An online brand wants a palm-sized ducted quadcopter with a camera, for beginners aged 14 and over who fly in living rooms and calm gardens. They steer it with a 2.4 GHz handset and watch and record on a phone over Wi-Fi. They will hit walls, furniture and fingers, so the rotors must be guarded all round. It should hold its place over a floor by itself, be easy to see in a dim room, and show its status on top.

It is a cheap product, sold by parcel post. Most returns in this trade are for broken blades, flat batteries and parts shaken loose, so the customer must be able to change a blade or a battery at home without tools, and to charge a spare battery while flying on another.

The maker is a toy and small-appliance firm with presses, moulding, machining, printing, painting, cutting and electronics assembly, and suppliers for motors, cells, cameras, springs, bearings, fasteners, textiles and packaging.

| Need | Target or limit |
|---|---|
| Volume | 200,000 a year |
| Size, camera at any angle | at most 155 wide, 130 long, 55 mm high |
| Flying mass | at most 70 g |
| Supply | 3.7 V lithium battery, 29 W at full throttle |
| Hover on one charge | 5 minutes |
| Thrust on a nearly empty battery | at least 1.1 times the weight |
| Camera aim, by remote control | level to straight down, within 3 s |
| Charging | USB-C, 5 V, within 2.5 hours |
| Battery retention | stays in under a 15 N pull |
| Air temperature | 5 to 35 °C |
| Drop | 1 m onto a hard floor, still flies |
| Battery transport | UN 38.3 |

---

## Five minutes in the air set the size

Flight time governs more than the mass limit does. The parts add up to about 62 g: shells 20, motors 12, propellers 1, flight board 3, camera, video board and tilt drive 6, battery 18, wires, lights and screws 2. That is over my first allowance of 54 g. Hovering at 62 g takes about 4.5 A, so the 420 mAh cell lasts 0.42 / 4.5 h = 5.6 minutes. A 380 mAh cell, 2 mm narrower and 1 g lighter, would last 0.38 / 4.4 h = 5.2 minutes, with no reserve for cold or age. Hover power grows with mass to the power 1.5. At the permitted 70 g the time would fall to 5.6 / (70/62)^1.5 = 4.7 minutes, so every wall is kept thin.

The other load cases are full throttle, a stalled rotor, a pull on the battery and a fall.

## Choices weighed

| Choice | Taken | Alternative | Why it loses |
|---|---|---|---|
| Rotor | 38 mm | 30 mm | Ideal hover power goes with 1/diameter: 5.6 × 30/38 = 4.4 minutes |
| | | 46 mm | Rings 8 mm larger make it 139 + 16 = 155 mm wide, with no slack |
| Motor | brushed, direct | brushless | Three leads each and four controllers, in a cheap product |
| Camera drive | gear motor behind the head | gear motor on the pivot | 18.4 mm of head and 21 mm of motor exceed the 29 mm nose |
| Battery | closed cartridge with its own charger | soft cell on a lead | The pouch is exposed, and a separate charger must go in the box |

## Four rings on a narrow body

Rotor centres stand 81 mm apart across and 55 mm along. Rings of 58 mm therefore merge fore and aft, and stiffen each other. Blades and hubs lie below the ring tops. The gap at the blade tips is about 4.4 mm, too wide for the duct to add useful thrust, so I count the ring as a guard only.

The hull parts at z = 27 mm. Below lies one frame with rings, struts, motor cups, feet and belly; above lies one shell. The nose cowl is separate: four screws free it and open up the camera, its drive and the video board.

## Lift and the motor cups

Each 7 × 16 mm coreless motor turns its propeller at 44,000 rpm with 0.8 mN m and 1.8 A on a full cell. I estimate 23 g of thrust each: 4 × 23 / 62 = 1.5 times the weight. Near empty I expect 1.23 times. Hovering needs 36,000 rpm, or 0.8 × (36/44)² = 0.54 mN m. The motor's two oiled bushes are the rotor's only bearings.

The can is gripped by three crush ribs in a slotted cup, and a snap cap holds it down. The cup's foot is also the landing leg, and keeps the belly 5.9 mm off the floor. The motor's twin lead leaves the cup just above the foot and runs in a groove under the wide strut, out of the blades' reach.

## Aiming the camera

The head turns on 3.2 mm trunnions in open forks of the frame, and the cowl closes over them. If all 6 g of camera, video board and drive hung at the lens, they would need 0.006 × 9.81 × 12.4 = 0.7 mN m; the drive is rated at 5. Its 40 rpm, geared 24 to 32 and pulsed to a quarter, gives 45°/s. A clutch slips at 8 mN m, so the teeth see 8 / 6 = 1.3 N when the head meets a stop. The flat cable passes through the pivot axis and so keeps its length.

A second camera looks down through the belly, and its flow readings are to hold the drone in place.

## A battery that slides out at the tail

The cartridge holds cell, protection, charger and USB-C socket. Four hooks run in a slot of the deck, and a sprung latch catches behind the tail wall. The slot narrows to 6.6 mm round the 6.4 mm connector, so that it is centred before the pins enter. A key stops a pack offered back to front.

## Current and heat

Full throttle draws 4 × 1.8 + 0.6 = 7.8 A, or 29 W. The firmware holds each motor to 2 A, so the worst case is 8.6 A, under the connector's 9 A and the cell's 10.5 A. A motor held at its limit by short pulses for 0.2 s stops all four.

The video board gives off about 0.7 W. Six slots in the chin and a notch in the bulkhead let air past it.

## Materials and processes

At 200,000 a year, moulds pay for every plastic piece. All draw along one axis, with 0.5° of draft or more on the main walls. Most edges where the mould's halves shut on each other lean about 3°, and windows under the battery's hooks avoid slides.

| Pieces | Material | Process |
|---|---|---|
| Frame, shell, cowl, 4 motor caps, battery case and lid | PP; the shells in ABS would weigh about 3 g more | injection moulded, mostly 0.7 mm walls |
| 4 propellers, two of each hand | PA6 | injection moulded |
| Camera shell and back, power button | ABS | injection moulded, 1 mm walls |
| Lens face, icon panel | PC | injection moulded |
| Tilt sector; pinion | acetal; PA6 | injection moulded |
| Trim ring | aluminium | stamped |
| Cell pad, barometer foam | foam | die cut |
| Three circuit boards | FR-4 | etched, reflowed |

Motors, gear motor, cameras, cell, connectors, light strips and 24 self-tapping screws are bought. Motor, tilt, video and light plugs have two, three, four and five pins, so each kind fills only its own socket and a mix-up can be seen.

## Building and mending

Everything goes into the upright frame from above: motors and caps, lights, lower camera, video board, gear motor, head, flight board. The pinion is pressed on from the side. Shell and cowl close the hull, and 14 screws go in from below. Button, propellers and battery follow from outside. The customer pulls a propeller off by hand, at about 20 N.

## Check against the brief

| Target | Verdict |
|---|---|
| 200,000 a year | not shown: moulding suits it, but cavities and cycle times for 800,000 propellers have to be worked out |
| 155 × 130 × 55 mm | met: 139 × 116 × 48.4 mm with the head in mid-swing |
| 70 g | met as drawn: about 62 g; open with finger guards, which may add 4 g. That leaves 4 g for a stronger rotor and a larger cell; with the present rotor, thrust forbids using all 8 g |
| 3.7 V, 29 W | 3.7 V met; 7.8 × 3.7 = 28.9 W is to be measured. With all motors at their limit it is 32 W for moments, beyond full throttle; the limit has to stay above 1.8 A, or full throttle itself would stop the motors |
| 5 minutes | to be tested: 5.6 on paper without finger guards, a reserve of 12% for a cold or aged cell; simple guards would cut it to 4.6, a miss |
| Thrust 1.1 times | to be tested: 1.23 estimated without finger guards. At 70 g it would be 1.23 × 62/70 = 1.09, a miss; at 66 g it is 1.16, less what the guards' drag takes, and simple guards would bring it to 1.09 too. Measure one rotor with them before cutting moulds |
| Level to down in 3 s | met: 90° in 2 s |
| Charge in 2.5 hours | to be tested: 420 / 250 = 1.7 hours, plus the taper |
| 15 N pull | to be tested: the barb bears 15 / (6 × 1.2) = 2.1 MPa, but its 1.8 mm riser bends at 15 × 4.15 / (6 × 1.8² / 6) = 19 MPa, near PP's yield of about 25; thicken it if it gives |
| 5 to 35 °C | to be tested: the video board may warm by 42 K at rest, to 77 °C |
| 1 m drop | to be tested |
| UN 38.3 | to be tested |
| Cheap | not costed |
| Rotors guarded all round | missed: guarded from the sides only |
| Holds its place | to be tested, also over plain and dim floors |
| Seen in a dim room | to be tested: 40 LEDs light the rings |
| Status on top | open: the panel's icons and their lights aren't in the model yet |
| Changes without tools | battery: met by its latch; blade: pull to be tested |
| Spare charged in flight | met: each pack has its own charger |
| Handset and phone | to be tested with both links on |

One danger I don't accept: the rings guard the blades from the sides, but a finger can still reach them from above or below. Before release each rotor needs a finger guard below and one above that comes off by hand. At 66 g their mass alone cuts the hover to 5.6 / (66/62)^1.5 = 5.1 minutes. Then comes their drag. The air's dynamic pressure at the rotor is a quarter of the thrust per area, so bars that cover a tenth of the disc above and below, with a drag coefficient of 1.2, take about 2 × 0.1 × 1.2 / 4 = 6% of the thrust. That leaves 1.16 × 0.94 = 1.09 times the weight near empty, and 5.1 × 0.94^1.5 = 4.6 minutes: two misses. The spacing and stiffness of the bars and the upper guard's catches therefore have to be worked out together with a stronger rotor and a still larger cell. The model doesn't have these guards yet.

These weak spots remain:
- Gear backlash of 0.15 mm at 8 mm radius lets the camera nod by 1.1°, and nothing stabilises the picture.
- The latched battery can slide about 0.5 mm and fret its contacts; a soft stop has to take up the play.
- Two swapped motor plugs still fit; only the colours of their leads and the hover trial show it.
- The switched-off drone draws about 0.1 mA. That empties a full pack in some 175 days, but a flown one in about 17, so the customer should take it out. Flat batteries cause returns, so the flight board still needs a switch that cuts this draw.

design.py (build123d, millimetres) builds the pieces and their assembly, and ends with product, the parts list, where each made piece names the folder of its shop programs. Its other words: bodies: what moves as one, the first standing still; joins: how the copies of a body hold; joints: a tree, each at 0 in the pose drawn; after: joints that move first; holds_by: the pair that keeps a setting, or hand, or load; flexible: thin and springy; stops: copies that meet at the end of a range; couples: gears, screws, belts and cables; cables: drawn only; order: each copy with the way it comes from, and how far; show: about six seconds of the product at work; comes_out: pulls right out; limbs: a latch, tab or flap that bends as part of its piece; yearly: how many are made in a year; spec: the ratings, loads, sizes and flows of such a product; drives: what moves each axis; tools: tool points with their payload; balances: it walks, flies, swims or balances. Part 1 of 3:

FILE: design.py
"""Palm-sized ducted camera quadcopter. The nose points to -y, its left side to +x."""

import functools
import math

from build123d import *


WALL = 1  # ABS mouldings: camera head and button
THIN = 0.7  # PP mouldings: shell, frame, cowl and battery
DRAFT, BOSS_DRAFT, SHUT_DRAFT = 0.6, 0.9, 3  # walls and ribs; bosses and bores; edges of openings, where the mould's halves shut on each other
LEAN, TAPER, SHUT = (math.tan(math.radians(a)) for a in (DRAFT, BOSS_DRAFT, SHUT_DRAFT))

# Rotors and ducts
ROTOR_X, ROTOR_Y = 40.5, 27.5
ROTORS = {  # side, end, blade angle, spin seen from above (1 anticlockwise)
    "front left": (1, -1, 63, -1),
    "front right": (-1, -1, 124, 1),
    "rear right": (-1, 1, 86, -1),
    "rear left": (1, 1, 49, 1),
}
RING_R, THROAT_R = 29, 23
FLOOR_Z, THROAT_Z, SPLIT_Z, DECK_Z = 21, 24, 27, 29  # ring underside, inner seam, outer seam, ring top
LIP_R, LIP_CREST_R, LIP_LEAN = 3.9, 27.35, 10  # the flared inlet
RIM_R, BASE_R, CHANNEL_Z = 28.6, 24.9, 22.4  # lower ring: top, bottom, floor of its hollow
WAIST_R = 1.5  # blend between a front and a rear ring
ROOT_X, ROOT_R, ROOT_ANGLE = 11, 11.3, 134  # blend from each ring into the fuselage
PIP_R, PIP_D, PIP_Z, PIP_SEAT_Z, PIP_ANGLES = 26.8, 4.3, 22.6, 23.8, (59, -43)
WIDE_ANGLE = -120  # of the wide strut in the rear left ring; the other rings are its mirror images
STRUT_W, WIDE_W = 1.3, 2.9
GROOVE_W, PINCH_W, PINCH_RADII = 1.4, 1.05, (8, 13.5, 19)  # way of a motor's twin lead, which is 1.2 wide
MOTOR_LEAD_D, PLUG_WAY_W, PLUG_WAY_L = 0.6, 3.6, 5.2  # AWG 28; the way for its plug
MOTOR_CLIP_X, LIGHT_CLIP_X = 20, 35  # clips for the leads inside the wings
STRUT_LOW_Z, STRUT_POD_Z, STRUT_RING_Z, POD_WIDEST_Z = 13.5, 16.4, 22.7, 14

# Fuselage: y, half width at the seam, shoulder z, crease x, crease z, crown z, keel z
HULL = [
    (-58, 13.7, 42.8, 11.3, 46.3, 47.2, 25.2),
    (-52, 14.0, 42.9, 11.3, 46.3, 47.2, 25.2),
    (-47, 14.2, 43.0, 11.3, 46.3, 47.2, 23.9),
    (-36, 14.7, 42.4, 11.4, 46.2, 47.1, 16.4),
    (-29, 15.0, 40.5, 11.5, 46.0, 47.0, 11.9),
    (-24, 15.2, 35.7, 11.6, 45.7, 46.7, 8.8),
    (-19, 15.4, 30.7, 11.6, 45.3, 46.3, 6.7),
    (-9, 15.7, 28.6, 11.6, 44.2, 45.3, 5.9),
    (3, 15.8, 28.2, 11.5, 42.7, 43.8, 5.9),
    (15, 15.7, 28.0, 11.3, 40.6, 41.8, 5.9),
    (29, 15.1, 27.8, 10.7, 37.3, 38.5, 5.9),
    (40, 14.4, 27.7, 10.0, 34.3, 35.5, 5.9),
    (51, 13.1, 27.6, 9.2, 31.2, 32.3, 5.9),
]
SIDE_BULGE, FACET_LEAN, BELLY_LEAN, BELLY_R = 0.07, 1.5, 5.5, 1.6
NOSE_Y, NOSE_R, NOSE_Z, NOSE_X, NOSE_BEVEL = -55.3, 8.3, 38, 11.5, 1.25
TAIL_Y, TAIL_R, TAIL_CUT = 48.5, 57, ((44.3, 5.9), (49, 12.5))  # the tail's face
COVE = [  # blend of the wings into the fuselage: y, top z, toe x, how far it has sunk into the wall
    (-26, 29.6, 16.3, 0.5),
    (-20, 31.0, 17.1, 0.1),
    (-11, 33.0, 20.0, 0.1),
    (0, 34.5, 25.0, 0.1),
    (11, 33.5, 20.0, 0.1),
    (20, 32.0, 17.3, 0.1),
    (28, 31.3, 16.5, 0.1),
    (36, 31.0, 17.2, 0.1),
    (41, 30.6, 17.0, 0.15),
    (43.5, 30.0, 15.5, 0.5),
]
SEAM_Y, SEAM_GAP = -9.3, 0.35
COWL_EDGE = [(SEAM_Y, 31.5), (-21, 29.9), (-46.3, 29.4), (-46.6, SPLIT_Z)]  # y, z of a closed joint along the wing
CHEEK_SEAM = [(14.3, -44.9, 28.5), (14.1, -47.5, 33.7)]  # a short groove above each wing's root
RECESS_X, RECESS_Y = 9.7, -35.5
PANEL_Y, PANEL_Z, PANEL_SLOPE = 18.4, 41.4, 12.5
PANEL_W, PANEL_L, PANEL_T, PANEL_R, PANEL_RIM = 11, 14.7, 1.1, 0.5, 0.9
PANEL_LEG_W, PANEL_LEG_L, PANEL_BARB = 3, 5.5, 0.55
ICONS = [(x, PANEL_Y + y) for x in (-2.7, 2.7) for y in (-3.2, 3.2)]
BUTTON_Y, BUTTON_D, BUTTON_Z, BUTTON_SLOPE = 3, 6.2, 43.8, 8.5
BUTTON_TRAVEL, BUTTON_FLOAT, BUTTON_SPARE = 0.25, 0.4, 0.25  # the switch's travel, and the button's room above and below it
BUTTON_SKIRT_Z, BUTTON_CATCH_Z, BUTTON_LEG_W, BUTTON_BARB = 41.2, 36.6, 2.2, 0.55
BUTTON_POCKET_W, BUTTON_POCKET_H, BUTTON_POCKET_DEPTH = 2, 1.1, 0.5  # sinks the gate's vestige below the skirt's running face
BAFFLE_X, BAFFLE_Z = 3.6, 30  # the cross of ribs between the icon lights

# Screws for plastics
SCREW_D, SCREW_L, LONG_SCREW_L, SCREW_HEAD_D, SCREW_HEAD_H = 1.4, 4, 5, 2.7, 1.16
PILOT_D, CLEAR_D, WELL_D, BOSS_D, SEAT_T = 1.1, 1.6, 3, 2.8, 0.9
TAIL_SCREWS = [(x, 40) for x in (-9.3, 9.3)]
COWL_SCREWS = [(x, -19.6) for x in (-8, 8)]
NOSE_SCREW_X, NOSE_SCREW_Y, NOSE_NOTCH_ANGLE = 12, -51.6, -35  # each sits in a notch under a cheek's tip
NOSE_SCREWS = [(side * NOSE_SCREW_X, NOSE_SCREW_Y) for side in (1, -1)]

# Motor pods
MOTOR_D, MOTOR_L, MOTOR_TOP_Z, SHAFT_D, SHAFT_E = 7, 16, 21, 1, 5
POD_R, POD_FOOT_R, POD_Z, POD_RIM_Z, FOOT_D = 4.85, 4.55, 2.7, 17, 3  # the foot under each cup
LOOP_R, LOOP_W, LOOP_Z, LOOP_BAR_Z, LOOP_TOP_Z = 5.8, 5.1, 12.3, 14.4, 18.5
TONGUE_W, TONGUE_Z, BARB, CAP_WINDOW_W, CAP_WINDOW_Z = 3.1, 10.9, 0.45, 2.4, 18.6
SLOT_W = 1.8  # at the top of a cooling slot; its sides part downward by the shut-off's draft
HUB_D, SHANK_D, VENT_D, HUB_Z, HUB_NECK_Z, HUB_TOP_Z, BLADE_Z = 3.8, 3.3, 0.7, 22.2, 24, 27.4, 25.1
CAMBER, BLADE_EDGE, TRAILING_T = 0.07, 0.3, 0.25  # parts of the chord: its camber, and its tapered nose and tail; the trailing edge's thickness
BLADE = [  # radius, chord in plan, rise from trailing to leading edge, thickness; 0.6 is the least that the mould fills
    (1.0, 2.4, 1.2, 1.0), (2.5, 3.4, 1.6, 0.85), (5, 5.0, 2.1, 0.65), (8, 6.4, 2.2, 0.6), (11, 6.9, 2.0, 0.6), (14, 6.5, 1.6, 0.6),
    (16.2, 5.5, 1.25, 0.6), (17.7, 4.1, 0.9, 0.6), (18.6, 2.6, 0.55, 0.6), (19, 1.2, 0.25, 0.6),
]
GRIP_L = 2  # of a hub on its shaft

# Camera head and its tilt drive
PIVOT_Y, PIVOT_Z, TILT = -44.5, 34.2, 90
HEAD_X, HEAD_Z, HEAD_CHAMFER, HEAD_FRONT, HEAD_BACK = 9.2, 9.4, 2.9, 12.4, 10.7
HEAD_WALL, HEAD_CORNER_R, HEAD_FLOOR_R = 1.0, 1.5, 0.8
BEZEL_R, BEZEL_L, FACE_R, FACE_T, FACE_SUNK, FACE_DOME = 8.95, 2.1, 7.65, 1.2, 0.35, 0.3
TRIM_OD, TRIM_ID, TRIM_T, TRIM_PROUD, LENS_D = 14, 12.8, 0.4, 0.2, 3.6
TRUNNION_D, TRUNNION_FLATS, SEAT_PLAY, LEAD_IN = 3.2, 2.2, 0.2, 0.3
SEAT_Z, SEAT_END_Y = PIVOT_Z + (TRUNNION_D + SEAT_PLAY) / 2, PIVOT_Y + 4  # the frame's seats are forks as high as the trunnions
HEAD_SCREWS, HEAD_JOINT = [(x, 2) for x in (-5.9, 5.9)], 5  # x, z; y of the bosses' ends
MODULE, SECTOR_TEETH, PINION_TEETH, BACKLASH, GEAR_X, GEAR_T = 0.5, 32, 24, 0.15, 11.2, 1.4
SHAFT_END_X = GEAR_X + GEAR_T + LEAD_IN / 2
DRIVE_Y = PIVOT_Y + MODULE * (SECTOR_TEETH + PINION_TEETH) / 2
DRIVE_A, DRIVE_FACE_X, GEARBOX_L, DRIVE_L, DRIVE_NOSE_D, DRIVE_SHAFT_D, DRIVE_FLAT = 6, 9.7, 9.5, 21, 3, 2, 1.5
CHEEK_Y, BULKHEAD_Y, SADDLE_END_Y = -48.5, -34.4, -25.6
SADDLES = (DRIVE_FACE_X - GEARBOX_L - 0.6, 7)  # x of the ribs that carry the gear motor
KEEPER_X = 7.4  # of the cowl's ribs over gear motor and video board
AIR_X, AIR_W, AIR_SILL_Z = -4.6, 5.4, 26  # notch in the bulkhead
VENTS_X, VENT_W, VENT_Y = (2.3, 4.7, 9.3), 1.3, (-32.4, -23.4)  # in the chin, under the video board
FLEX_W, FLEX_ANGLE = 6, 27  # the camera's flex, and how it rises from the pivot
CAMERA_A, CAMERA_BASE_T, BARREL_D, BARREL_L = 8, 2.2, 6, 3
NEST_X, NEST_W, NEST_H, NEST_PLAY = 3.4, 1.5, 1.5, 0.1  # four posts beside the camera's base: place, width, height along the base, play a side
EYE_Y, EYE_Z, EYE_BOARD_W, EYE_BOARD_T = -12.6, 7.4, 15.4, 0.6  # the downward camera
EYE_SCREWS = [(x, EYE_Y) for x in (-6, 6)]

# Boards
BOARD_T = 0.8
FLIGHT_W, FLIGHT_Y0, FLIGHT_Y1, FLIGHT_Z = 23, -16.4, 36.4, 27.2
FLIGHT_SCREWS, FLIGHT_PEGS, PEG_D = [(9.3, -1.5), (-9.3, 34.1)], [(-9.3, -1.5), (9.3, 34.1)], 1.4
VIDEO_W, VIDEO_Y, VIDEO_Z0, VIDEO_Z1, VIDEO_NOTCH = 20, -25.3, 13.5, 41.5, 1.5
CHARGE_W, CHARGE_Y0, CHARGE_Y1, CHARGE_Z = 25, -5.3, 15.4, 16

PLUG_PITCH, SOCKET_W, SOCKET_H, PLUG_H, LEG_D = 1.25, 3.2, 4.2, 5.7, 0.4  # wire-to-board connectors of 1.25 pitch
SOCKETS = {  # on the flight board: x, y, turn, pins; each kind of load has a pin count of its own, and an odd count leaves its middle pin empty
    "front left": (9.2, -6.6, 90, 2), "front right": (-9.2, -6.6, -90, 2), "rear right": (-9.2, 4.4, -90, 2), "rear left": (9.2, 4.4, 90, 2),
    "left lights": (9.2, 11.6, 90, 5), "right lights": (-9.2, 11.6, -90, 5), "tilt": (-7.4, -13.8, 0, 3), "video": (0, -13.8, 0, 4),
}
SWITCH_L, SWITCH_W, SWITCH_BODY_H, SWITCH_H = 4.2, 3.2, 1.8, 2.5
BAROMETER = (-4, 33)
VIDEO_LOOP_H = 5.5  # the video lead's loop above its plug, long enough to lift the plug out of its socket
VIDEO_PLUG, HEAD_FLEX, EYE_FLEX = (-2.6, 17.6), (0, 25), (3, 22.6)  # on the video board, seen from the tail
FLEX_PITCH, HEAD_WAYS, EYE_WAYS, FLEX_SOCKET_L, FLEX_SOCKET_H = 0.5, 24, 8, 3.2, 1
AERIAL, VIDEO_AERIAL, AERIAL_D = (4.5, 35), (7.8, 15.5), 0.6
STRIP_W, STRIP_T, STRIP_ANGLE, STRIP_ARC, STRIP_LEDS = 1.5, 0.15, 20, 190, (10, 30, 51, 73, 91)
STRIP_H, STRIP_RESISTORS = 0.5, (20, 83)  # over its chips; degrees from its middle
STRIP_R = THROAT_R + THIN + 0.23  # each strip stands in the lower ring's groove, against its inner wall and below the seam

# Battery cartridge
PACK_Y, PACK_TOP_Z, PACK_GAP = -6.3, 20.85, 0.3
BAY_X, BAY_Y, BAY_Z = 5.1, -4.6, 24.4  # slot in the deck and gate in the tail
GUIDE_Y, BUTTRESS_T, RAIL_X, RAIL_Z = 7, 1, 7.3, 25  # end of the slot's narrow part; ribs under the switch and along the slot
PACK_GATE_X, PACK_GATE_W = 7.2, 3  # where case and lid are fed
KEY_X = 8.3  # the gate is wider on the left, for the pack's key
LINTEL_W, LINTEL_T = 3, 1  # flange along the tail wall's top, over the gate
GATE_Y = TAIL_Y - LINTEL_W - 0.05
HOOKS_Y, HOOK_L, HOOK_REACH, HOOK_T, HOOK_RAMP = (13, 38.5), 6, 1.3, 1.2, 0.7
LATCH_W, LATCH_T, LATCH_ROOT_Y, LATCH_Y, LATCH_BARB, LATCH_TURN = 6, 2.2, 32, 45.3, 1.2, 6
LATCH_SLIT, LID_RIBS_Y, LID_RIB_X, LID_RIB_T = 0.95, (17, LATCH_ROOT_Y - 0.6), 12.8, 0.75
THUMB_Z, THUMB_T = BAY_Z - 0.2, 1.3  # the latch's thumb piece
PACK_SCREWS, PACK_TAIL_SCREWS = [(x, -2.4) for x in (-9.8, 9.8)], [(x, 44) for x in (-8, 8)]
CELL_W, CELL_L, CELL_T, CELL_Y = 22, 35, 7.5, 6.6
CONTACT_W, CONTACT_Y, CONTACT_L, CONTACT_Z, CONTACT_GAP, BLADE_PITCH = 6.4, 2.4, 5, 23.9, 0.4, 3
CONTACT_FUNNEL = 0.5
THERMISTOR, THERMISTOR_SIZE, THERMISTOR_PITCH = (6.4, 24), (3.6, 5, 0.5), 1.8  # on the cell's top, under the pad
CHARGE_LIGHT, LIGHT_HOLE_D = (10.6, 13.6), 1.4

LID_Z = PACK_TOP_Z - THIN
CELL_Z = HULL[-1][6] + THIN
FLIGHT_TOP = FLIGHT_Z + BOARD_T
CHARGE_TOP = CHARGE_Z + BOARD_T
EYE_SEAT_Z = EYE_Z + BARREL_L + CAMERA_BASE_T
CORNERS = [(side, end) for side, end, *_ in ROTORS.values()]
BOTTOM = (Align.CENTER, Align.CENTER, Align.MIN)


def polar(r, angle, x=0.0, y=0.0):
    return x + r * math.cos(math.radians(angle)), y + r * math.sin(math.radians(angle))


def mirrored(angle, side, end):
    """An angle of the rear left ring, as another ring has it."""
    x, y = polar(1, angle)
    return math.degrees(math.atan2(y * end, x * side))


def pod_places(angles):
    return [Pos(s * ROTOR_X, e * ROTOR_Y) * Rot(Z=mirrored(a, s, e)) for s, e in CORNERS for a in angles]


PODS = [(s * ROTOR_X, e * ROTOR_Y) for s, e in CORNERS]
PIPS = [(s * x, e * y) for s, e in CORNERS for x, y in (polar(PIP_R, a, ROTOR_X, ROTOR_Y) for a in PIP_ANGLES)]


def along(rows, at):
    """The row between the given ones, on curves that never overshoot them."""
    steps = [b[0] - a[0] for a, b in zip(rows, rows[1:])]
    rates = [[(v - u) / h for u, v in zip(a, b)] for a, b, h in zip(rows, rows[1:], steps)]
    slopes = [rates[0], *([2 * p * q / (p + q) if p * q > 0 else 0 for p, q in zip(a, b)] for a, b in zip(rates, rates[1:])), rates[-1]]
    k = max([0, *(i for i in range(len(steps)) if rows[i][0] <= at)])
    t, h = (at - rows[k][0]) / steps[k], steps[k]
    return [(1 + 2 * t) * (1 - t) ** 2 * a + t * (1 - t) ** 2 * h * p + t * t * (3 - 2 * t) * b + t * t * (t - 1) * h * q
            for a, b, p, q in zip(rows[k], rows[k + 1], slopes[k], slopes[k + 1])]


def stations(first, last, count):
    return [first + (last - first) * k / (count - 1) for k in range(count)]


def inset(points, walls):
    """A line of points moved to its left, each leg by its wall."""
    legs = []
    for (x0, z0), (x1, z1), wall in zip(points, points[1:], walls):
        size = math.hypot(x1 - x0, z1 - z0)
        nx, nz = (z0 - z1) / size, (x1 - x0) / size
        legs.append((nx, nz, nx * x0 + nz * z0 + wall))
    ends = [(p[0] + leg[0] * wall, p[1] + leg[1] * wall) for p, leg, wall in ((points[0], legs[0], walls[0]), (points[-1], legs[-1], walls[-1]))]
    corners = [((c * e - b * f) / (a * e - b * d), (a * f - c * d) / (a * e - b * d)) for (a, b, c), (d, e, f) in zip(legs, legs[1:])]
    return [ends[0], *corners, ends[1]]


def curve(y, *points):
    """A line or a conic across the fuselage at y."""
    points = [(x, y, z) for x, z in points]
    return Edge.make_line(*points) if len(points) == 2 else Edge.make_bezier(*points)


def flipped(*points):
    return [(-x, z) for x, z in reversed(points)]


def pin(d, z0, z1, at=(0, 0)):
    """A drafted boss or hole, d across at z1 and wider towards its root at z0."""
    return Solid.make_cone(d / 2 + abs(z1 - z0) * TAPER, d / 2, abs(z1 - z0), Plane((*at, z0), z_dir=(0, 0, z1 - z0)))


def rod(d, start, end):
    return Solid.make_cylinder(d / 2, (Vector(end) - Vector(start)).length, Plane(start, z_dir=Vector(end) - Vector(start)))


def brick(x0, x1, y0, y1, z0, z1):
    return Solid.make_box(abs(x1 - x0), abs(y1 - y0), abs(z1 - z0), Plane((min(x0, x1), min(y0, y1), min(z0, z1))))


def prismoid(*rings):
    """Flat faces through outlines whose sides are parallel."""
    sides = [[a[k - 1], a[k], b[k], b[k - 1]] for a, b in zip(rings, rings[1:]) for k in range(len(a))]
    return Solid(Shell([Face(Wire.make_polygon(points)) for points in (rings[0], rings[-1], *sides)])).fix()


def rib(x0, x1, y0, y1, z0, z1, lean=LEAN):
    """A drafted rib or pocket, of these sizes at z1 and wider towards its root at z0."""
    (x0, x1), (y0, y1) = sorted((x0, x1)), sorted((y0, y1))
    root, tip = ([(x0 - g, y0 - g, z), (x1 + g, y0 - g, z), (x1 + g, y1 + g, z), (x0 - g, y1 + g, z)] for z, g in ((z0, abs(z1 - z0) * lean), (z1, 0)))
    return prismoid(root, tip)


def across(points, x0, x1):
    """A side view (y, z), drawn out from x0 to x1."""
    return Solid.extrude(Face(Wire.make_polygon([(x0, y, z) for y, z in points])), (x1 - x0, 0, 0))


def turned(points, angle=360):
    """An outline (r, z), turned about z."""
    return Solid.revolve(Face(Wire.make_polygon([(r, 0, z) for r, z in points])), angle, Axis.Z)


# ---------------------------------------------------------------- skin


def back_outline(y, wall=0.0):
    """Foot, shoulder, flank, crease and crown of the upper fuselage."""
    _, half, shoulder_z, crease_x, crease_z, crown_z, _ = along(HULL, y)
    lean = math.tan(math.radians(FACET_LEAN))
    shoulder = (half - (shoulder_z - SPLIT_Z) * lean, shoulder_z)
    flank = ((shoulder[0] + crease_x) / 2 + SIDE_BULGE * (crease_z - shoulder_z), (shoulder_z + crease_z) / 2 + SIDE_BULGE * (shoulder[0] - crease_x))
    steep = math.hypot(1, along(HULL, y + 0.5)[5] - along(HULL, y - 0.5)[5])
    points = [(half + (SPLIT_Z - FLOOR_Z) * lean, FLOOR_Z - wall), shoulder, flank, (crease_x, crease_z), (0, 2 * crown_z - crease_z), (-crease_x, crease_z)]
    return inset(points, [wall, wall, wall, wall * steep, wall * steep])[:5]


def back_section(y, wall=0.0):
    foot, shoulder, flank, crease, crown = back_outline(y, wall)
    return Wire([curve(y, foot, shoulder), curve(y, shoulder, flank, crease), curve(y, crease, crown, *flipped(crease)),
                 curve(y, *flipped(shoulder, flank, crease)), curve(y, *flipped(foot, shoulder)), curve(y, *flipped(foot), foot)])


def belly_section(y, wall=0.0):
    _, half, *_, keel = along(HULL, y)
    lean = math.tan(math.radians(BELLY_LEAN))
    side = lambda z: (half - (SPLIT_Z - z) * lean, z)
    steep = math.hypot(1, along(HULL, y + 0.5)[6] - along(HULL, y - 0.5)[6])
    _, corner, top = inset([(0, keel), side(keel), side(DECK_Z + wall)], [wall * steep, wall])
    toe, heel = (corner[0] - BELLY_R + wall, corner[1]), (corner[0] + (BELLY_R - wall) * lean, corner[1] + BELLY_R - wall)
    return Wire([curve(y, *flipped(toe), toe), curve(y, toe, corner, heel), curve(y, heel, top), curve(y, top, *flipped(top)),
                 curve(y, *flipped(heel, top)), curve(y, *flipped(toe, corner, heel))])


def nose(wall):
    """The rounded, bevelled front of the cheeks."""
    def profile(x, less):
        centre, r = (NOSE_Y + NOSE_R + 0.2, NOSE_Z), NOSE_R - less
        front, bend, top = (polar(r, a, *centre) for a in (179, 138, 97))
        rest = [top, polar(40, 7, *top), (60, 60), (60, 15), (front[0] - 0.4, 15), front]
        return Wire([Edge.make_three_point_arc(*((x, *p) for p in (front, bend, top))), *(Edge.make_line((x, *a), (x, *b)) for a, b in zip(rest, rest[1:]))])

    edge, out = NOSE_X - wall * math.tan(math.atan(NOSE_BEVEL) / 2), 16.5 - wall
    less = wall + (out - edge) * NOSE_BEVEL
    return Solid.make_loft([profile(-out, less), profile(-edge, wall), profile(edge, wall), profile(out, less)], ruled=True)


def tail(wall, far_z):
    """What lies ahead of the curved tail, with draft from the seam towards far_z."""
    lean, r = math.tan(math.radians(1.5)) * math.copysign(1, far_z - SPLIT_Z), TAIL_R - wall
    near_z = SPLIT_Z - math.copysign(10, far_z - SPLIT_Z)
    return Pos(0, TAIL_Y - TAIL_R) * turned([(0, near_z), *((r - (z - SPLIT_Z) * lean, z) for z in (near_z, far_z)), (0, far_z)]).rotate(Axis.Z, -45)


def wing_plan(r, z, root=ROOT_X):
    """The left pair of rings in plan, with their waist and their blends into the fuselage."""
    waist = (ROTOR_X + math.sqrt((RING_R + WAIST_R) ** 2 - ROTOR_Y**2), 0)
    toward = math.degrees(math.atan2(-ROTOR_Y, waist[0] - ROTOR_X))
    touch, tip, leave = (polar(r, a, ROTOR_X, ROTOR_Y) for a in (toward, 30, ROOT_ANGLE))
    centre, blend = polar(RING_R + ROOT_R, ROOT_ANGLE, ROTOR_X, ROTOR_Y), RING_R + ROOT_R - r
    bend, end = (polar(blend, a, *centre) for a in (-70, -math.degrees(math.acos((root - centre[0]) / blend))))
    at = lambda p, way=1: (p[0], p[1] * way, z)
    arc = lambda way, *points: Edge.make_three_point_arc(*(at(p, way) for p in points))
    return Wire([Edge.make_line(at(end), at(end, -1)), arc(-1, end, bend, leave), arc(-1, leave, tip, touch),
                 Edge.make_three_point_arc(at(touch, -1), (waist[0] - (RING_R + WAIST_R - r), 0, z), at(touch)), arc(1, touch, tip, leave), arc(1, leave, bend, end)])


def inlet(wall):
    """The air way through a ring's flared lip."""
    centre = (LIP_CREST_R, DECK_Z - LIP_R)
    start, middle, crest = (polar(LIP_R - wall, a, *centre) for a in (180 - LIP_LEAN, 130, 90))
    rest = [crest, (crest[0], DECK_Z + 1), (0, DECK_Z + 1), (0, FLOOR_Z - 1), (start[0] - (start[1] - FLOOR_Z + 1) * math.tan(math.radians(LIP_LEAN)), FLOOR_Z - 1), start]
    flat = lambda p: (p[0], 0, p[1])
    return Solid.revolve(Face(Wire([Edge.make_three_point_arc(*map(flat, (start, middle, crest))), *(Edge.make_line(flat(a), flat(b)) for a, b in zip(rest, rest[1:]))])), 360, Axis.Z)


def wing_top(x, y):
    """Height of the wing at x, y."""
    inside = max(LIP_CREST_R - math.hypot(x - ROTOR_X, abs(y) - ROTOR_Y), 0)
    return DECK_Z - LIP_R + math.sqrt(LIP_R**2 - inside**2)


def cove_section(y, wall):
    _, top_z, toe_x, sunk = along(COVE, y)
    _, shoulder, flank, crease, _ = back_outline(y)
    side = [(z, x) for x, z in ([(1 - u) ** 2 * a + 2 * u * (1 - u) * b + u * u * c for a, b, c in zip(shoulder, flank, crease)] for u in (0, 0.3, 0.6, 1))]
    side_x = lambda z: along(side, z)[1] if z > shoulder[1] else shoulder[0]
    corner = (side_x(DECK_Z), wing_top(side_x(DECK_Z), y))
    depth = sunk + wall * 1.15
    toe, corner, top = inset([(toe_x, wing_top(toe_x, y)), corner, (side_x(top_z), top_z)], [depth, depth])
    corner = (corner[0] + 0.15, corner[1] + 0.15)
    heart = [(top[0] - 2.5, top[1]), (top[0] - 2.5, THROAT_Z + 1), (toe[0] - 1, THROAT_Z + 1)]
    return Wire([curve(y, toe, corner, top), *(curve(y, a, b) for a, b in zip([top, *heart], [*heart, toe]))])


@functools.cache
def back(wall):
    """The upper fuselage, solid; with a wall, the room inside it."""
    with BuildPart() as body:
        add(Solid.make_loft([back_section(y, wall) for y in stations(HULL[0][0], HULL[-1][0], 38)]))
        add(nose(wall), mode=Mode.INTERSECT)
        add(tail(wall, 55), mode=Mode.INTERSECT)
    return body.part


@functools.cache
def upper_skin(wall):
    """Upper fuselage, ring lips and the blends between them."""
    with BuildPart() as wing:
        extrude(Face(wing_plan(RING_R - 1.2 * wall, DECK_Z - wall)), amount=DECK_Z - THROAT_Z + 1, dir=(0, 0, -1))  # the rim is thicker, to seat on the frame's
        with Locations(*(p for p in PODS if p[0] > 0)):
            add(inlet(wall), mode=Mode.SUBTRACT)
    cove = Solid.make_loft([cove_section(y, wall) for y in stations(COVE[0][0], COVE[-1][0], 30)])
    with BuildPart() as skin:
        add(back(wall))
        add([wing.part, wing.part.mirror(Plane.YZ)])
        add([cove, cove.mirror(Plane.YZ)])
    return skin.part


@functools.cache
def belly(wall):
    """The lower fuselage with the battery, solid; with a wall, the room inside it."""
    (y0, z0), (y1, z1) = TAIL_CUT
    slope = inset([(2 * y0 - y1, 2 * z0 - z1), (3 * y1 - 2 * y0, 3 * z1 - 2 * z0)], [wall])
    with BuildPart() as body:
        add(Solid.make_loft([belly_section(y, wall) for y in stations(HULL[0][0], HULL[-1][0], 38)]))
        add(tail(wall, 0), mode=Mode.INTERSECT)
        add(across([*slope, (70, 0)], -20, 20), mode=Mode.SUBTRACT)
    return body.part


def cowl_zone(gap=0.0, lean=LEAN):
    """All that the nose cowl takes from the skin."""
    seam = [(SEAM_Y + gap + (z - BUTTON_Z) * lean, z) for z in (55, COWL_EDGE[0][1])]
    return across([*seam, *COWL_EDGE[1:], (-60, SPLIT_Z), (-60, 55)], -16.6, 16.6)


def panel_plane(above=0.0):
    """The underside of the icon panel."""
    return (Plane.XY.moved(Pos(0, PANEL_Y, PANEL_Z) * Rot(X=-PANEL_SLOPE))).offset(above + 0.1 - PANEL_T)


def pilot(seat_z, way, at, length=SCREW_L):
    """The pilot hole for a screw whose head bears at seat_z and whose tip points up (1) or down (-1)."""
    return rod(PILOT_D, (*at, seat_z), (*at, seat_z + way * (length + 0.55)))


def flare(y, half, z, x0, x1, lead=0.4):
    """The lead-in at the mouth, at z, of a seat that is 2 * half wide."""
    return across([(y - half + 0.1, z - lead - 0.1), (y + half - 0.1, z - lead - 0.1), (y + half + lead + 0.1, z + 0.1), (y - half - lead - 0.1, z + 0.1)], x0, x1)


def drive_nose_room():
    return rod(DRIVE_NOSE_D + 0.1, (9, DRIVE_Y, PIVOT_Z), (11.5, DRIVE_Y, PIVOT_Z))


def trunnion_room():
    """The frame's forks for the trunnions, with their play and lead-ins."""
    fork = (TRUNNION_D + SEAT_PLAY) / 2
    with BuildPart() as forks:
        with BuildSketch(Plane.YZ):
            with Locations((PIVOT_Y, PIVOT_Z + 2)):
                SlotCenterToCenter(4, 2 * fork, rotation=90)
        extrude(amount=11.5, both=True)
        add(flare(PIVOT_Y, fork, SEAT_Z, -11.5, 11.5, 0.5))
    return forks.part


def drive_room():
    """The frame's seats for the gear motor, with their play and lead-ins."""
    back_x, half = DRIVE_FACE_X - GEARBOX_L - 0.1, DRIVE_A / 2 + 0.05
    return [brick(back_x, DRIVE_FACE_X + 0.1, DRIVE_Y - half, DRIVE_Y + half, PIVOT_Z - half, PIVOT_Z + half), rod(2 * half - 0.02, (-1.5, DRIVE_Y, PIVOT_Z), (1, DRIVE_Y, PIVOT_Z)),
            drive_nose_room(), flare(DRIVE_Y, half, PIVOT_Z, -1.5, DRIVE_FACE_X + 0.1), flare(DRIVE_Y, DRIVE_NOSE_D / 2, PIVOT_Z, 9, 11.5)]


# ---------------------------------------------------------------- shells

LAP_Y, LAP_Z = SEAM_Y - 1.8, 36
CHEEK_X, CHEEK_T = RECESS_X + 0.15, 0.9  # inner walls of the cheeks at the pivot


def lap(y0, y1, wall):
    return Solid.make_loft([back_section(y, wall) for y in (y0, y1)], ruled=True)


BUTTON_LEDGE_Z = BUTTON_SKIRT_Z - BUTTON_TRAVEL - BUTTON_SPARE


def button_sleeve(grow, d, z0, z1):
    """Round at its ends and flat at its sides, like the button's pair of legs; wider towards z0."""
    return pin(d, z0, z1, (0, BUTTON_Y)) & rib(-6, 6, BUTTON_Y - BUTTON_LEG_W / 2 - grow, BUTTON_Y + BUTTON_LEG_W / 2 + grow, z0, z1)


def make_upper_shell():
    x, y = PANEL_W / 2 + 0.15, PANEL_L / 2 + 0.15
    with BuildPart() as catches:  # the icon panel's barbs hook under these
        add([rib(side * (x + 0.15), side * (x + 0.15 + THIN), PANEL_Y - 3.6, PANEL_Y + 1.6, 42, 30) for side in (1, -1)])
        split(bisect_by=panel_plane(0.2 - PANEL_LEG_L))
    with BuildPart() as room:
        add(upper_skin(THIN))
        add([catches.part, rib(-x - 1.1, x + 1.1, PANEL_Y - y - THIN, PANEL_Y + y + 0.4, 46, 36).split(panel_plane(-THIN))], mode=Mode.SUBTRACT)  # and it lies on this ledge
        add([pin(BOSS_D, 38, SPLIT_Z, at) for at in TAIL_SCREWS], mode=Mode.SUBTRACT)
        add(pin(BUTTON_D + 0.45 + 2 * THIN, 46, BUTTON_LEDGE_Z - THIN, (0, BUTTON_Y)), mode=Mode.SUBTRACT)  # the button's well, whose floor stops a hard press
        add(button_sleeve(0.2 + THIN, BUTTON_D + 0.3 + 2 * THIN, BUTTON_LEDGE_Z, BUTTON_CATCH_Z), mode=Mode.SUBTRACT)  # keys its legs, which hook under it
    with BuildPart() as tongue:  # lies under the cowl's edge
        add(lap(SEAM_Y - 0.5, SEAM_Y + 1.2, THIN - 0.3))
        add(cowl_zone(), mode=Mode.SUBTRACT)
        add(lap(LAP_Y - 1, SEAM_Y + 0.3, THIN + 0.1))
        add([lap(LAP_Y - 1.5, SEAM_Y + 2, 2 * THIN + 0.1), cowl_zone(LAP_Y - SEAM_Y, SHUT)], mode=Mode.SUBTRACT)
        split(bisect_by=Plane.XY.offset(LAP_Z))
    with BuildPart() as frame:  # raised frame of the icon panel
        with BuildSketch(Plane.XY.offset(30)):
            with Locations((0, PANEL_Y)):
                RectangleRounded(PANEL_W + 2 * PANEL_RIM + 0.2, PANEL_L + 2 * PANEL_RIM - 0.1, 1.3)
        extrude(amount=20)
        split(bisect_by=panel_plane(PANEL_T - 0.1), keep=Keep.BOTTOM)
        chamfer(frame.faces().sort_by(Axis.Z)[-1].edges(), 0.25)
    with BuildPart() as baffle:  # gives each icon light a cell of its own
        add(rib(-THIN / 2, THIN / 2, PANEL_Y - y + 0.4, PANEL_Y + y - 0.6, 43, BAFFLE_Z))
        add(rib(-BAFFLE_X, BAFFLE_X, PANEL_Y - THIN / 2, PANEL_Y + THIN / 2, 43, BAFFLE_Z))
        split(bisect_by=panel_plane(-0.1), keep=Keep.BOTTOM)
    with BuildPart() as shell:
        add(upper_skin(0))
        add(frame.part)
        add(room.part, mode=Mode.SUBTRACT)
        with BuildSketch(Plane.XY.offset(SPLIT_Z)):  # only the lips reach below the seam
            Rectangle(150, 130)
            with Locations(*PODS):
                Circle(THROAT_R + 2.15, mode=Mode.SUBTRACT)
        extrude(amount=-10, mode=Mode.SUBTRACT)
        split(bisect_by=Plane.XY.offset(THROAT_Z))
        add(cowl_zone(), mode=Mode.SUBTRACT)
        add(tongue.part)
        add([pin(BOSS_D, DECK_Z - THIN + 0.1, PIP_SEAT_Z + SEAT_T, at) for at in PIPS])
        add([pilot(PIP_SEAT_Z, 1, at) for at in PIPS] + [pilot(SPLIT_Z - SEAT_T, 1, at, 6.7) for at in TAIL_SCREWS], mode=Mode.SUBTRACT)
        with BuildSketch(panel_plane()):
            RectangleRounded(2 * x, 2 * y + 0.2, 0.6)
        extrude(amount=3, dir=(0, 0, 1), mode=Mode.SUBTRACT)
        with BuildSketch(Plane.XY.offset(36)):
            with Locations((0, PANEL_Y - 0.2)):  # the board's lights reach the icons through this window
                RectangleRounded(PANEL_W - 2, PANEL_L - 2.5, 1)
                Rectangle(2 * x, PANEL_LEG_W + 1)
        extrude(amount=10, mode=Mode.SUBTRACT)
        add(baffle.part)
        add([rod(BUTTON_D + 0.3, (0, BUTTON_Y, BUTTON_LEDGE_Z), (0, BUTTON_Y, 46)), button_sleeve(0.15, BUTTON_D + 0.26, BUTTON_CATCH_Z - 1, BUTTON_LEDGE_Z + 0.1)], mode=Mode.SUBTRACT)
    return shell.part


def seat_outline(play=0.0):
    """The frame's walls beside the camera, seen from the side: high at the forks, and level with the pivot behind them."""
    front, step, end = CHEEK_Y - play, SEAT_END_Y + play, SADDLE_END_Y + 1
    return across([(front - SEAT_Z * SHUT, 0), (front, SEAT_Z), (step, SEAT_Z), (step + (SEAT_Z - PIVOT_Z) * SHUT, PIVOT_Z), (end, PIVOT_Z), (end, 0)], -11.5, 11.5)


def make_nose_cowl():
    foot_x, finger_y = RECESS_X + (47.5 - SPLIT_Z) * LEAN, VIDEO_Y + BOARD_T + 0.15
    board_way = [(DRIVE_Y - 1, VIDEO_Z1 + 0.1), (finger_y, VIDEO_Z1 + 0.1), (finger_y, VIDEO_Z1 - 0.8), (finger_y + 1.6, VIDEO_Z1 - 2.2), (DRIVE_Y - 1, VIDEO_Z1 - 2.2)]
    with BuildPart() as room:
        add(upper_skin(THIN))
        for side, end_y in ((1, SADDLE_END_Y), (-1, BULKHEAD_Y + CHEEK_T)):  # inner walls of the cheeks
            add(rib(side * foot_x, side * (foot_x + THIN), -60, end_y, 50, SPLIT_Z), mode=Mode.SUBTRACT)
        for x in (-KEEPER_X, KEEPER_X):  # the head's back stops on these when it looks ahead; they hold gear motor and video board down
            add(rib(x - CHEEK_T / 2, x + CHEEK_T / 2, PIVOT_Y + HEAD_BACK + 0.05, DRIVE_Y, 50, PIVOT_Z + 7.3), mode=Mode.SUBTRACT)
            add(rib(x - THIN / 2, x + THIN / 2, DRIVE_Y - 1.2, DRIVE_Y + 2, 50, PIVOT_Z + DRIVE_A / 2 + 0.05), mode=Mode.SUBTRACT)
            add(rib(x - THIN / 2, x + THIN / 2, DRIVE_Y, finger_y + 2, 50, VIDEO_Z1 - 2) - across(board_way, x - 1, x + 1), mode=Mode.SUBTRACT)
        add([rib(SHAFT_END_X + 0.3, 16, y - THIN / 2, y + THIN / 2, 50, PIVOT_Z - 1.5) for y in (PIVOT_Y, DRIVE_Y)], mode=Mode.SUBTRACT)  # keep the gears on their shafts
        add(rib(-16, 16, -60, NOSE_SCREW_Y + BOSS_D / 2, 50, SPLIT_Z), mode=Mode.SUBTRACT)  # the cheeks' tips are the nose screws' bosses
        add([pin(BOSS_D, 50, SPLIT_Z, at) for at in COWL_SCREWS], mode=Mode.SUBTRACT)
    with BuildPart() as zone:
        add(cowl_zone(-SEAM_GAP, 0))
        add([rod(2 * BOSS_D, (*at, SPLIT_Z), (*at, PIVOT_Z)) for at in COWL_SCREWS])
    with BuildPart() as cowl:
        add(upper_skin(0))
        add(zone.part, mode=Mode.INTERSECT)
        add(room.part, mode=Mode.SUBTRACT)
        add(rib(-RECESS_X, RECESS_X, -62, RECESS_Y, 20, 47.5), mode=Mode.SUBTRACT)
        add(seat_outline(0.15), mode=Mode.SUBTRACT)  # the frame's seats rise into this
        add(drive_nose_room(), mode=Mode.SUBTRACT)
        add([rod(0.5, *((side * x, y, z) for x, y, z in CHEEK_SEAM)) for side in (1, -1)], mode=Mode.SUBTRACT)
        add([pilot(SPLIT_Z - SEAT_T, 1, at) for at in COWL_SCREWS + NOSE_SCREWS], mode=Mode.SUBTRACT)
    return cowl.part


def pod_bore():
    """The motor's seat and the slots for the cap's tongues; the wide strut lies along x."""
    r, low = MOTOR_D / 2 + 0.06, MOTOR_TOP_Z - MOTOR_L
    with BuildPart() as crush:  # three straight ribs grip the can, 0.1 tight
        add(rib(3.1, 5, -0.5, 0.5, low - 1, TONGUE_Z - 0.1))
        add(rod(MOTOR_D - 0.1, (0, 0, 0), (0, 0, 20)), mode=Mode.SUBTRACT)
    with BuildPart() as bore:
        add(turned([(0, POD_Z + 0.85), (2.55, POD_Z + 0.85), (2.6, low), (r, low), (r + (POD_RIM_Z - low) * TAPER, POD_RIM_Z - 0.4), (r + 0.4, POD_RIM_Z + 0.1), (0, POD_RIM_Z + 0.1)]))
        with PolarLocations(0, 3, 60):
            add(crush.part, mode=Mode.SUBTRACT)
        slot = rib(2, 8, -TONGUE_W / 2 - 0.1, TONGUE_W / 2 + 0.1, 20, TONGUE_Z - 0.2) & pin(2 * POD_R + 0.12, 20, TONGUE_Z - 0.2)
        with PolarLocations(0, 3, 60):
            add(slot)
    return bore.part


def pod_slots():
    """Cooling slots in the cup, and the way of the motor's leads and plug: out of the cup, under the wide strut and up into the wing."""
    window, half = THROAT_R + 1.1, PLUG_WAY_W / 2
    roof = [(POD_FOOT_R, STRUT_POD_Z - 0.9), (THROAT_R, STRUT_RING_Z - 0.8), (window + 0.5, STRUT_RING_Z - 0.7)]
    with BuildPart() as slots:
        with BuildSketch(Plane.XZ):
            Polygon(*roof, (roof[-1][0], 10), (POD_FOOT_R, 10), align=None)
        extrude(amount=GROOVE_W / 2, both=True)
        add([rod(1, (r, y, 9), (r, y, 25)) for r in PINCH_RADII for y in (PINCH_W / 2 + 0.5, -PINCH_W / 2 - 0.5)], mode=Mode.SUBTRACT)  # pinch the leads in their groove
        slot = rib(MOTOR_D / 2, 6.5, -SLOT_W / 2, SLOT_W / 2, -1, LOOP_Z + 0.5, SHUT)
        with PolarLocations(0, 3):
            add(slot.fillet(0.7, slot.edges().filter_by(Axis.X).group_by(Axis.Z)[-1]))
        add(rib(FOOT_D / 2 + 0.1, 4, -1.1, 1.1, -1, POD_Z + 1))
        add([rib(2.7, 6.5, -half, half, -1, 9.5, SHUT), rib(window, window + PLUG_WAY_L, -half, half, 19, 23.5)])
        add(prismoid(*([(window - g, -half - g, z), (window + PLUG_WAY_L + g, -half - g, z), (window + PLUG_WAY_L + g, half + g, z), (window - g, half + g, z)]
                       for z, g in ((FLOOR_Z - 0.1, 0.45), (FLOOR_Z + 0.45, -0.1)))))  # lead-in
    return slots.part


@functools.cache
def pod():
    """A motor cup with its foot, its three latch loops and its three struts."""
    with BuildPart() as loop:
        with BuildSketch(Plane.XZ):
            Polygon((3.3, LOOP_Z), (LOOP_R - 0.45, LOOP_Z), (LOOP_R, POD_WIDEST_Z - 0.5), (LOOP_R - 0.06, LOOP_TOP_Z - 0.5), (LOOP_R - 0.45, LOOP_TOP_Z), (3.3, LOOP_TOP_Z), align=None)
        extrude(amount=LOOP_W, both=True)
        add(pin(2 * POD_R + 0.2, 20, POD_RIM_Z - 0.1), mode=Mode.SUBTRACT)
        add(rib(0, 8, -LOOP_W / 2, LOOP_W / 2, LOOP_Z - 1, LOOP_TOP_Z + 1), mode=Mode.INTERSECT)
        add(rib(0, 8, -TONGUE_W / 2 - 0.1, TONGUE_W / 2 + 0.1, 20, TONGUE_Z - 0.2) & brick(0, 9, -5, 5, LOOP_BAR_Z, 20), mode=Mode.SUBTRACT)
    with BuildPart() as cup:
        with BuildSketch(Plane.XZ) as outline:
            Polygon((0, 0), (FOOT_D / 2 - 0.1, 0), (FOOT_D / 2, POD_Z - 1), (FOOT_D + 0.1, POD_Z), (POD_FOOT_R, POD_Z), (POD_R, POD_WIDEST_Z), (POD_R - 0.03, POD_RIM_Z), (0, POD_RIM_Z), align=None)
            fillet([v for v in outline.vertices() if v.X > 1 and v.Y < 1 or v.X > 4 and v.Y < 4], 0.8)
        revolve(axis=Axis.Z)
        with PolarLocations(0, 3, 60):
            add(loop.part)
        low, top = ([(POD_R, z0), (THROAT_R, z1)] for z0, z1 in ((STRUT_LOW_Z, FLOOR_Z - 0.1), (STRUT_POD_Z, STRUT_RING_Z)))
        for angle, width in ((0, WIDE_W), (120, STRUT_W), (240, STRUT_W)):
            with BuildSketch(Plane.XZ.rotated((0, 0, angle))):
                Polygon((4, STRUT_LOW_Z), *low, (THROAT_R + 0.6, FLOOR_Z + 0.1), (THROAT_R + 0.6, STRUT_RING_Z), *top[::-1], (4, STRUT_POD_Z), align=None)
            extrude(amount=width / 2, both=True)
        add(pod_bore(), mode=Mode.SUBTRACT)
    return cup.part


def pack_zone(wall):
    """The battery's place under the deck."""
    y, z = PACK_Y - PACK_GAP - wall, FLOOR_Z + wall
    return across([(y, z), (y - z * LEAN, 0), (60, 0), (60, z)], -20, 20)


def recess(wall):
    """The fork in which the camera swings."""
    grow = wall + (PIVOT_Z - SEAT_Z) * LEAN
    return rib(-CHEEK_X - grow, CHEEK_X + grow, -62, BULKHEAD_Y + grow, 5, SEAT_Z)


def frame_room(wall):
    slope = (RIM_R - BASE_R) / (SPLIT_Z - FLOOR_Z)
    floor_z = FLOOR_Z + (CHANNEL_Z - FLOOR_Z) * wall / THIN
    with BuildPart() as wing:
        add(Solid.make_loft([wing_plan(BASE_R + (z - FLOOR_Z) * slope - wall * math.hypot(1, slope), z, ROOT_X + 0.2) for z in (floor_z, SPLIT_Z + 0.5)], ruled=True))
        add(brick(ROOT_X + 0.2, ROTOR_X + 5, -ROTOR_Y + 8, ROTOR_Y - 8, FLOOR_Z + wall, THROAT_Z - 0.5))
        add([pin(2 * (THROAT_R + 0.2 + wall), FLOOR_Z, THROAT_Z, at) for at in PODS if at[0] > 0], mode=Mode.SUBTRACT)
    with BuildPart() as room:
        add(belly(wall))
        add([pack_zone(wall), recess(wall + CHEEK_T - THIN), brick(-20, 20, -60, CHEEK_Y - 2 + wall, 0, 40)], mode=Mode.SUBTRACT)
        add([wing.part, wing.part.mirror(Plane.YZ)])
    return room.part


def frame_wells():
    """The screws go in from below; only the notches under the cheeks show."""
    with BuildPart() as notch:
        with BuildSketch(Plane.XY.offset(SPLIT_Z - SEAT_T)):
            with Locations((WELL_D / 2, 0)):
                SlotCenterToCenter(WELL_D, WELL_D)
        extrude(amount=-3)
    left = Pos(NOSE_SCREW_X, NOSE_SCREW_Y) * Rot(Z=NOSE_NOTCH_ANGLE) * notch.part
    return [*(pin(WELL_D, FLOOR_Z, PIP_SEAT_Z, at) for at in PIPS), *(pin(WELL_D, 5, SPLIT_Z - SEAT_T, at) for at in COWL_SCREWS),
            *(pin(WELL_D, 20, SPLIT_Z - SEAT_T, at) for at in TAIL_SCREWS), left, left.mirror(Plane.YZ)]


def frame_slot():
    """The battery's hooks run in it, from a ramp at its mouth; its end narrows, and centres the socket before the pins reach it."""
    guide, reach, mouth_y, deck_z = CONTACT_W / 2 + 0.1, BAY_X + HOOK_REACH + 0.15, GATE_Y - 0.15, FLOOR_Z + THIN
    side = [(guide, BAY_Y), (guide, GUIDE_Y), (BAY_X, GUIDE_Y + 2.4), (BAY_X, 55)]
    return [prismoid(*([(x, y, z) for x, y in side + flipped(*side)] for z in (FLOOR_Z - 1, FLOOR_Z + 1.2))),
            across([(mouth_y - 2.2, deck_z + 0.04), (mouth_y, deck_z - 0.4), (mouth_y, deck_z + 0.5), (mouth_y - 2.2, deck_z + 0.5)], -reach, reach)]

def frame_gate():
    """The battery's way through the tail, and the room for the latch's barb under the lintel."""
    half = TAIL_SCREWS[1][0] - THIN
    with BuildPart() as gate:
        add(rib(-half, half, GATE_Y, 55, FLOOR_Z - 1, SPLIT_Z - LINTEL_T, SHUT))
        add(tail(THIN + 0.15, 55), mode=Mode.INTERSECT)
        add(rib(-BAY_X - HOOK_REACH - 0.2, KEY_X + 0.2, GATE_Y + 1, 55, FLOOR_Z - 1, BAY_Z, SHUT))
    return gate.part


def lintel():
    """It takes the latch's pull from the wall over the gate, and two ribs carry that to the tail screws' bosses."""
    half = TAIL_SCREWS[1][0] + THIN / 2
    return [rib(-half, half, TAIL_Y - LINTEL_W, 55, FLOOR_Z, SPLIT_Z), *(rib(x - THIN / 2, x + THIN / 2, y, 55, FLOOR_Z, SPLIT_Z) for x, y in TAIL_SCREWS)]


def air_notch():
    """Air that has passed the video board leaves here and over the head."""
    return rib(AIR_X - AIR_W / 2, AIR_X + AIR_W / 2, BULKHEAD_Y - 1, BULKHEAD_Y + 2, 36, AIR_SILL_Z, SHUT)


def vestige_notch():
    """Room for the gate vestiges on the battery's front."""
    return rib(PACK_GATE_X - PACK_GATE_W / 2 - 0.7, PACK_GATE_X + PACK_GATE_W / 2 + 0.7, PACK_Y - 2, PACK_Y + 0.3, FLOOR_Z + 1.5, LID_Z - 1.3, SHUT)


def strip_grips():
    """Ribs with a sloping top pinch each light strip at its resistors, 0.04 tight."""
    face, top = STRIP_R + STRIP_H - 0.04, CHANNEL_Z + STRIP_W
    with BuildPart() as grip:
        with BuildSketch(Plane.XZ):
            Polygon((face, CHANNEL_Z - 0.2), (BASE_R + 0.3, CHANNEL_Z - 0.2), (BASE_R + 1.5, top + 0.4), (face + 0.6, top + 0.4), (face, top - 0.4), align=None)
        extrude(amount=THIN / 2, both=True)
    return [place * grip.part for place in pod_places([STRIP_ANGLE + way * a for a in STRIP_RESISTORS for way in (1, -1)])]


LEAD_CLIPS = [(side * MOTOR_CLIP_X, SOCKETS[name][1]) for name, (side, *_) in ROTORS.items()] + [(side * LIGHT_CLIP_X, 0) for side in (1, -1)]


def lead_clips():
    """Pairs of pointed pins keep the leads off the seams while the hull is closed."""
    r = 0.55
    peg = turned([(0, FLOOR_Z + 0.3), (r + 0.06, FLOOR_Z + 0.3), (r, THROAT_Z + 0.7), (r - LEAD_IN, THROAT_Z + 1.3), (0, THROAT_Z + 1.3)])
    return [Pos(x, y + way * (PINCH_W / 2 + r + 0.02)) * peg for x, y in LEAD_CLIPS for way in (1, -1)]


def make_lower_frame():
    with BuildPart() as room:
        add(frame_room(THIN))
        add([pin(PIP_D, FLOOR_Z, PIP_SEAT_Z + SEAT_T, at) for at in PIPS], mode=Mode.SUBTRACT)
        add([pin(WELL_D + 2 * THIN, 5, SPLIT_Z, at) for at in COWL_SCREWS + TAIL_SCREWS], mode=Mode.SUBTRACT)
        add(strip_grips(), mode=Mode.SUBTRACT)
        add(lintel(), mode=Mode.SUBTRACT)
        add([rib(side * RAIL_X, side * (RAIL_X + THIN), PACK_Y + 0.8, TAIL_SCREWS[0][1], FLOOR_Z, RAIL_Z) for side in (1, -1)], mode=Mode.SUBTRACT)  # stiffen the slot's edges
        add([pin(BOSS_D, 5, EYE_SEAT_Z, at) for at in EYE_SCREWS], mode=Mode.SUBTRACT)  # carry the downward camera
        for x in SADDLES:  # carry the gear motor, and the video board in a slot
            add(rib(x - THIN / 2, x + THIN / 2, BULKHEAD_Y + 0.5, VIDEO_Y + 2, 5, VIDEO_Z0 + 5), mode=Mode.SUBTRACT)
    with BuildPart() as seats:  # walls and ribs that rise above the seam
        add(recess(CHEEK_T))
        add(seat_outline(), mode=Mode.INTERSECT)
        add([rib(x - THIN / 2, x + THIN / 2, BULKHEAD_Y + 0.5, SADDLE_END_Y, 5, PIVOT_Z) for x in SADDLES])
        add(rib(CHEEK_X, CHEEK_X + CHEEK_T, BULKHEAD_Y + 0.5, SADDLE_END_Y, 5, PIVOT_Z))
        add(belly(THIN / 2) + brick(-15, 15, -60, 0, SPLIT_Z - 1, 40), mode=Mode.INTERSECT)
    with BuildPart() as pip:
        with BuildSketch(Plane.XZ) as outline:
            Polygon((0, PIP_Z), (PIP_D / 2 - 0.04, PIP_Z), (PIP_D / 2 + 0.02, SPLIT_Z), (0, SPLIT_Z), align=None)
            fillet(outline.vertices().group_by(Axis.Y)[0].sort_by(Axis.X)[-1], 0.55)
        revolve(axis=Axis.Z)
    wing = Solid.make_loft([wing_plan(BASE_R, FLOOR_Z), wing_plan(RIM_R, SPLIT_Z)], ruled=True)
    with BuildPart() as frame:
        add(belly(0))
        split(bisect_by=Plane.XY.offset(SPLIT_Z), keep=Keep.BOTTOM)
        tips = [(NOSE_X, NOSE_Y), (20, NOSE_Y + (20 - NOSE_X) * NOSE_BEVEL), (20, 60)]
        add(prismoid(*([(x * way, y + shift, z) for way in (1, -1) for x, y in tips[::way]] for z, shift in ((0, 22), (SPLIT_Z - 2.5, 2), (SPLIT_Z - 1.2, 0.6), (SPLIT_Z + 0.1, 0)))), mode=Mode.INTERSECT)  # tips of the cheeks
        add(pack_zone(0), mode=Mode.SUBTRACT)
        add([wing, wing.mirror(Plane.YZ)])
        with Locations(*PIPS):
            add(pip.part)
        add(room.part, mode=Mode.SUBTRACT)
        add(seats.part)
        add([Pos(*at) * turned([(0, FLOOR_Z - 1), (THROAT_R - 0.05, FLOOR_Z - 1), (THROAT_R + 0.25, THROAT_Z + 1), (0, THROAT_Z + 1)]) for at in PODS], mode=Mode.SUBTRACT)
        add([place * pod() for place in pod_places([WIDE_ANGLE])])
        add([place * pod_slots() for place in pod_places([WIDE_ANGLE])], mode=Mode.SUBTRACT)
        add([pin(BOSS_D, FLOOR_Z + 0.3, FLIGHT_Z, at) for at in FLIGHT_SCREWS + FLIGHT_PEGS])
        add([rib(side * (CONTACT_W / 2 + 0.3), side * (RAIL_X + 0.4), BUTTON_Y - BUTTRESS_T / 2, BUTTON_Y + BUTTRESS_T / 2, FLOOR_Z + 0.3, FLIGHT_Z) for side in (1, -1)])  # carry the board on both sides of the switch
        add(lead_clips())
        add([pin(PEG_D, FLIGHT_Z, FLIGHT_TOP + 0.6, at) for at in FLIGHT_PEGS])
        add([pilot(FLIGHT_TOP, -1, at) for at in FLIGHT_SCREWS], mode=Mode.SUBTRACT)
        add([recess(0), trunnion_room(), *drive_room(), *frame_slot(), frame_gate(), air_notch(), vestige_notch()], mode=Mode.SUBTRACT)
        add([brick(side * (x - VENT_W / 2), side * (x + VENT_W / 2), *VENT_Y, 5, 20) for x in VENTS_X for side in (1, -1)], mode=Mode.SUBTRACT)
        add(rib(AIR_X - 1, AIR_X + 2.4, PIVOT_Y + HEAD_Z - 0.02, BULKHEAD_Y + 0.5, AIR_SILL_Z, AIR_SILL_Z - 1.2))  # the head's underside stops here when it looks down
        add([rib(x - WALL / 2, x + WALL / 2, PACK_Y - PACK_GAP - 0.4, PACK_Y - 0.04, FLOOR_Z + 0.3, FLOOR_Z - 2.8) for x in (-10.5, 10.5)])  # the battery stops on these, not on its contacts
        add(brick(-9, 9, VIDEO_Y - 0.15, VIDEO_Y + BOARD_T + 0.1, VIDEO_Z0 + VIDEO_NOTCH, VIDEO_Z0 + 8), mode=Mode.SUBTRACT)
        add(across([(VIDEO_Y, VIDEO_Z0 + 3.3), (VIDEO_Y + 1.7, VIDEO_Z0 + 5.2), (VIDEO_Y, VIDEO_Z0 + 5.2)], -9, 9), mode=Mode.SUBTRACT)  # lead-in of the video board's slot
        add([rod(LENS_D + 0.6, (0, EYE_Y, 5), (0, EYE_Y, 9)), *(pilot(EYE_SEAT_Z + EYE_BOARD_T, -1, at) for at in EYE_SCREWS)], mode=Mode.SUBTRACT)
        add(frame_wells(), mode=Mode.SUBTRACT)
        add([pin(BOSS_D + 0.15, SPLIT_Z + 1, PIP_SEAT_Z + SEAT_T, at) for at in PIPS], mode=Mode.SUBTRACT)  # the upper shell's bosses locate here
        add([rod(CLEAR_D, (*at, FLOOR_Z), (*at, DECK_Z)) for at in PIPS + COWL_SCREWS + NOSE_SCREWS + TAIL_SCREWS], mode=Mode.SUBTRACT)
    return frame.part


# ---------------------------------------------------------------- rotors

CAP_WALL = 0.85  # of skirt and tongues
CAP_TOP_Z, CAP_BORE_R, CAP_HOLE_R, BARB_Z = MOTOR_TOP_Z + 1, POD_R - CAP_WALL, 2, LOOP_Z - 0.25
CAP_ROOM = [(0, MOTOR_TOP_Z), (MOTOR_D / 2 + 0.04, MOTOR_TOP_Z), (MOTOR_D / 2 + 0.06, MOTOR_TOP_Z - 1.2), (CAP_BORE_R - 0.09, MOTOR_TOP_Z - 1.7), (CAP_BORE_R, TONGUE_Z - 1), (0, TONGUE_Z - 1)]


def cap_tongues(reach):
    """The width of the cap's three tongues, out to that radius; they narrow downward by the shut-off's draft."""
    half = TONGUE_W / 2 + 0.1 - (POD_RIM_Z - TONGUE_Z + 1) * SHUT
    return [rib(2.4, reach, -half, half, POD_RIM_Z + 1, TONGUE_Z - 1, SHUT).rotate(Axis.Z, angle) for angle in (60, 180, 300)]


def make_motor_cap():
    with BuildPart() as cap:
        with BuildSketch(Plane.XZ) as outline:
            Polygon((CAP_HOLE_R, TONGUE_Z), (POD_R - 0.1, TONGUE_Z), (POD_R + BARB, BARB_Z - 0.2), (POD_R + BARB, BARB_Z), (POD_R, BARB_Z), (POD_R - 0.09, CAP_TOP_Z), (CAP_HOLE_R, CAP_TOP_Z), align=None)
            fillet(outline.vertices().group_by(Axis.Y)[-1].sort_by(Axis.X)[-1], 0.5)
        revolve(axis=Axis.Z)
        add(turned(CAP_ROOM), mode=Mode.SUBTRACT)
        with BuildPart(mode=Mode.SUBTRACT):  # three tongues hang from the skirt
            add(rod(14, (0, 0, TONGUE_Z - 1), (0, 0, POD_RIM_Z)))
            add(cap_tongues(8), mode=Mode.SUBTRACT)
        for angle in (0, 120, 240):  # cooling windows
            with BuildSketch(Plane.YZ.rotated((0, 0, angle)).offset(3)):
                with Locations((0, CAP_WINDOW_Z + 3)):
                    RectangleRounded(CAP_WINDOW_W, 6, 0.9)
            extrude(amount=3, mode=Mode.SUBTRACT)
    return cap.part


def blade_line(r, across_it, spin):
    """A point of the blade's mean surface; across_it is -1 at the trailing edge and 1 at the leading edge."""
    _, chord, rise, _ = along(BLADE, min(max(r, BLADE[0][0]), BLADE[-1][0]))
    return Vector(r, spin * across_it * chord / 2, BLADE_Z + across_it * rise / 2 + CAMBER * chord * (0.5 - across_it**2))
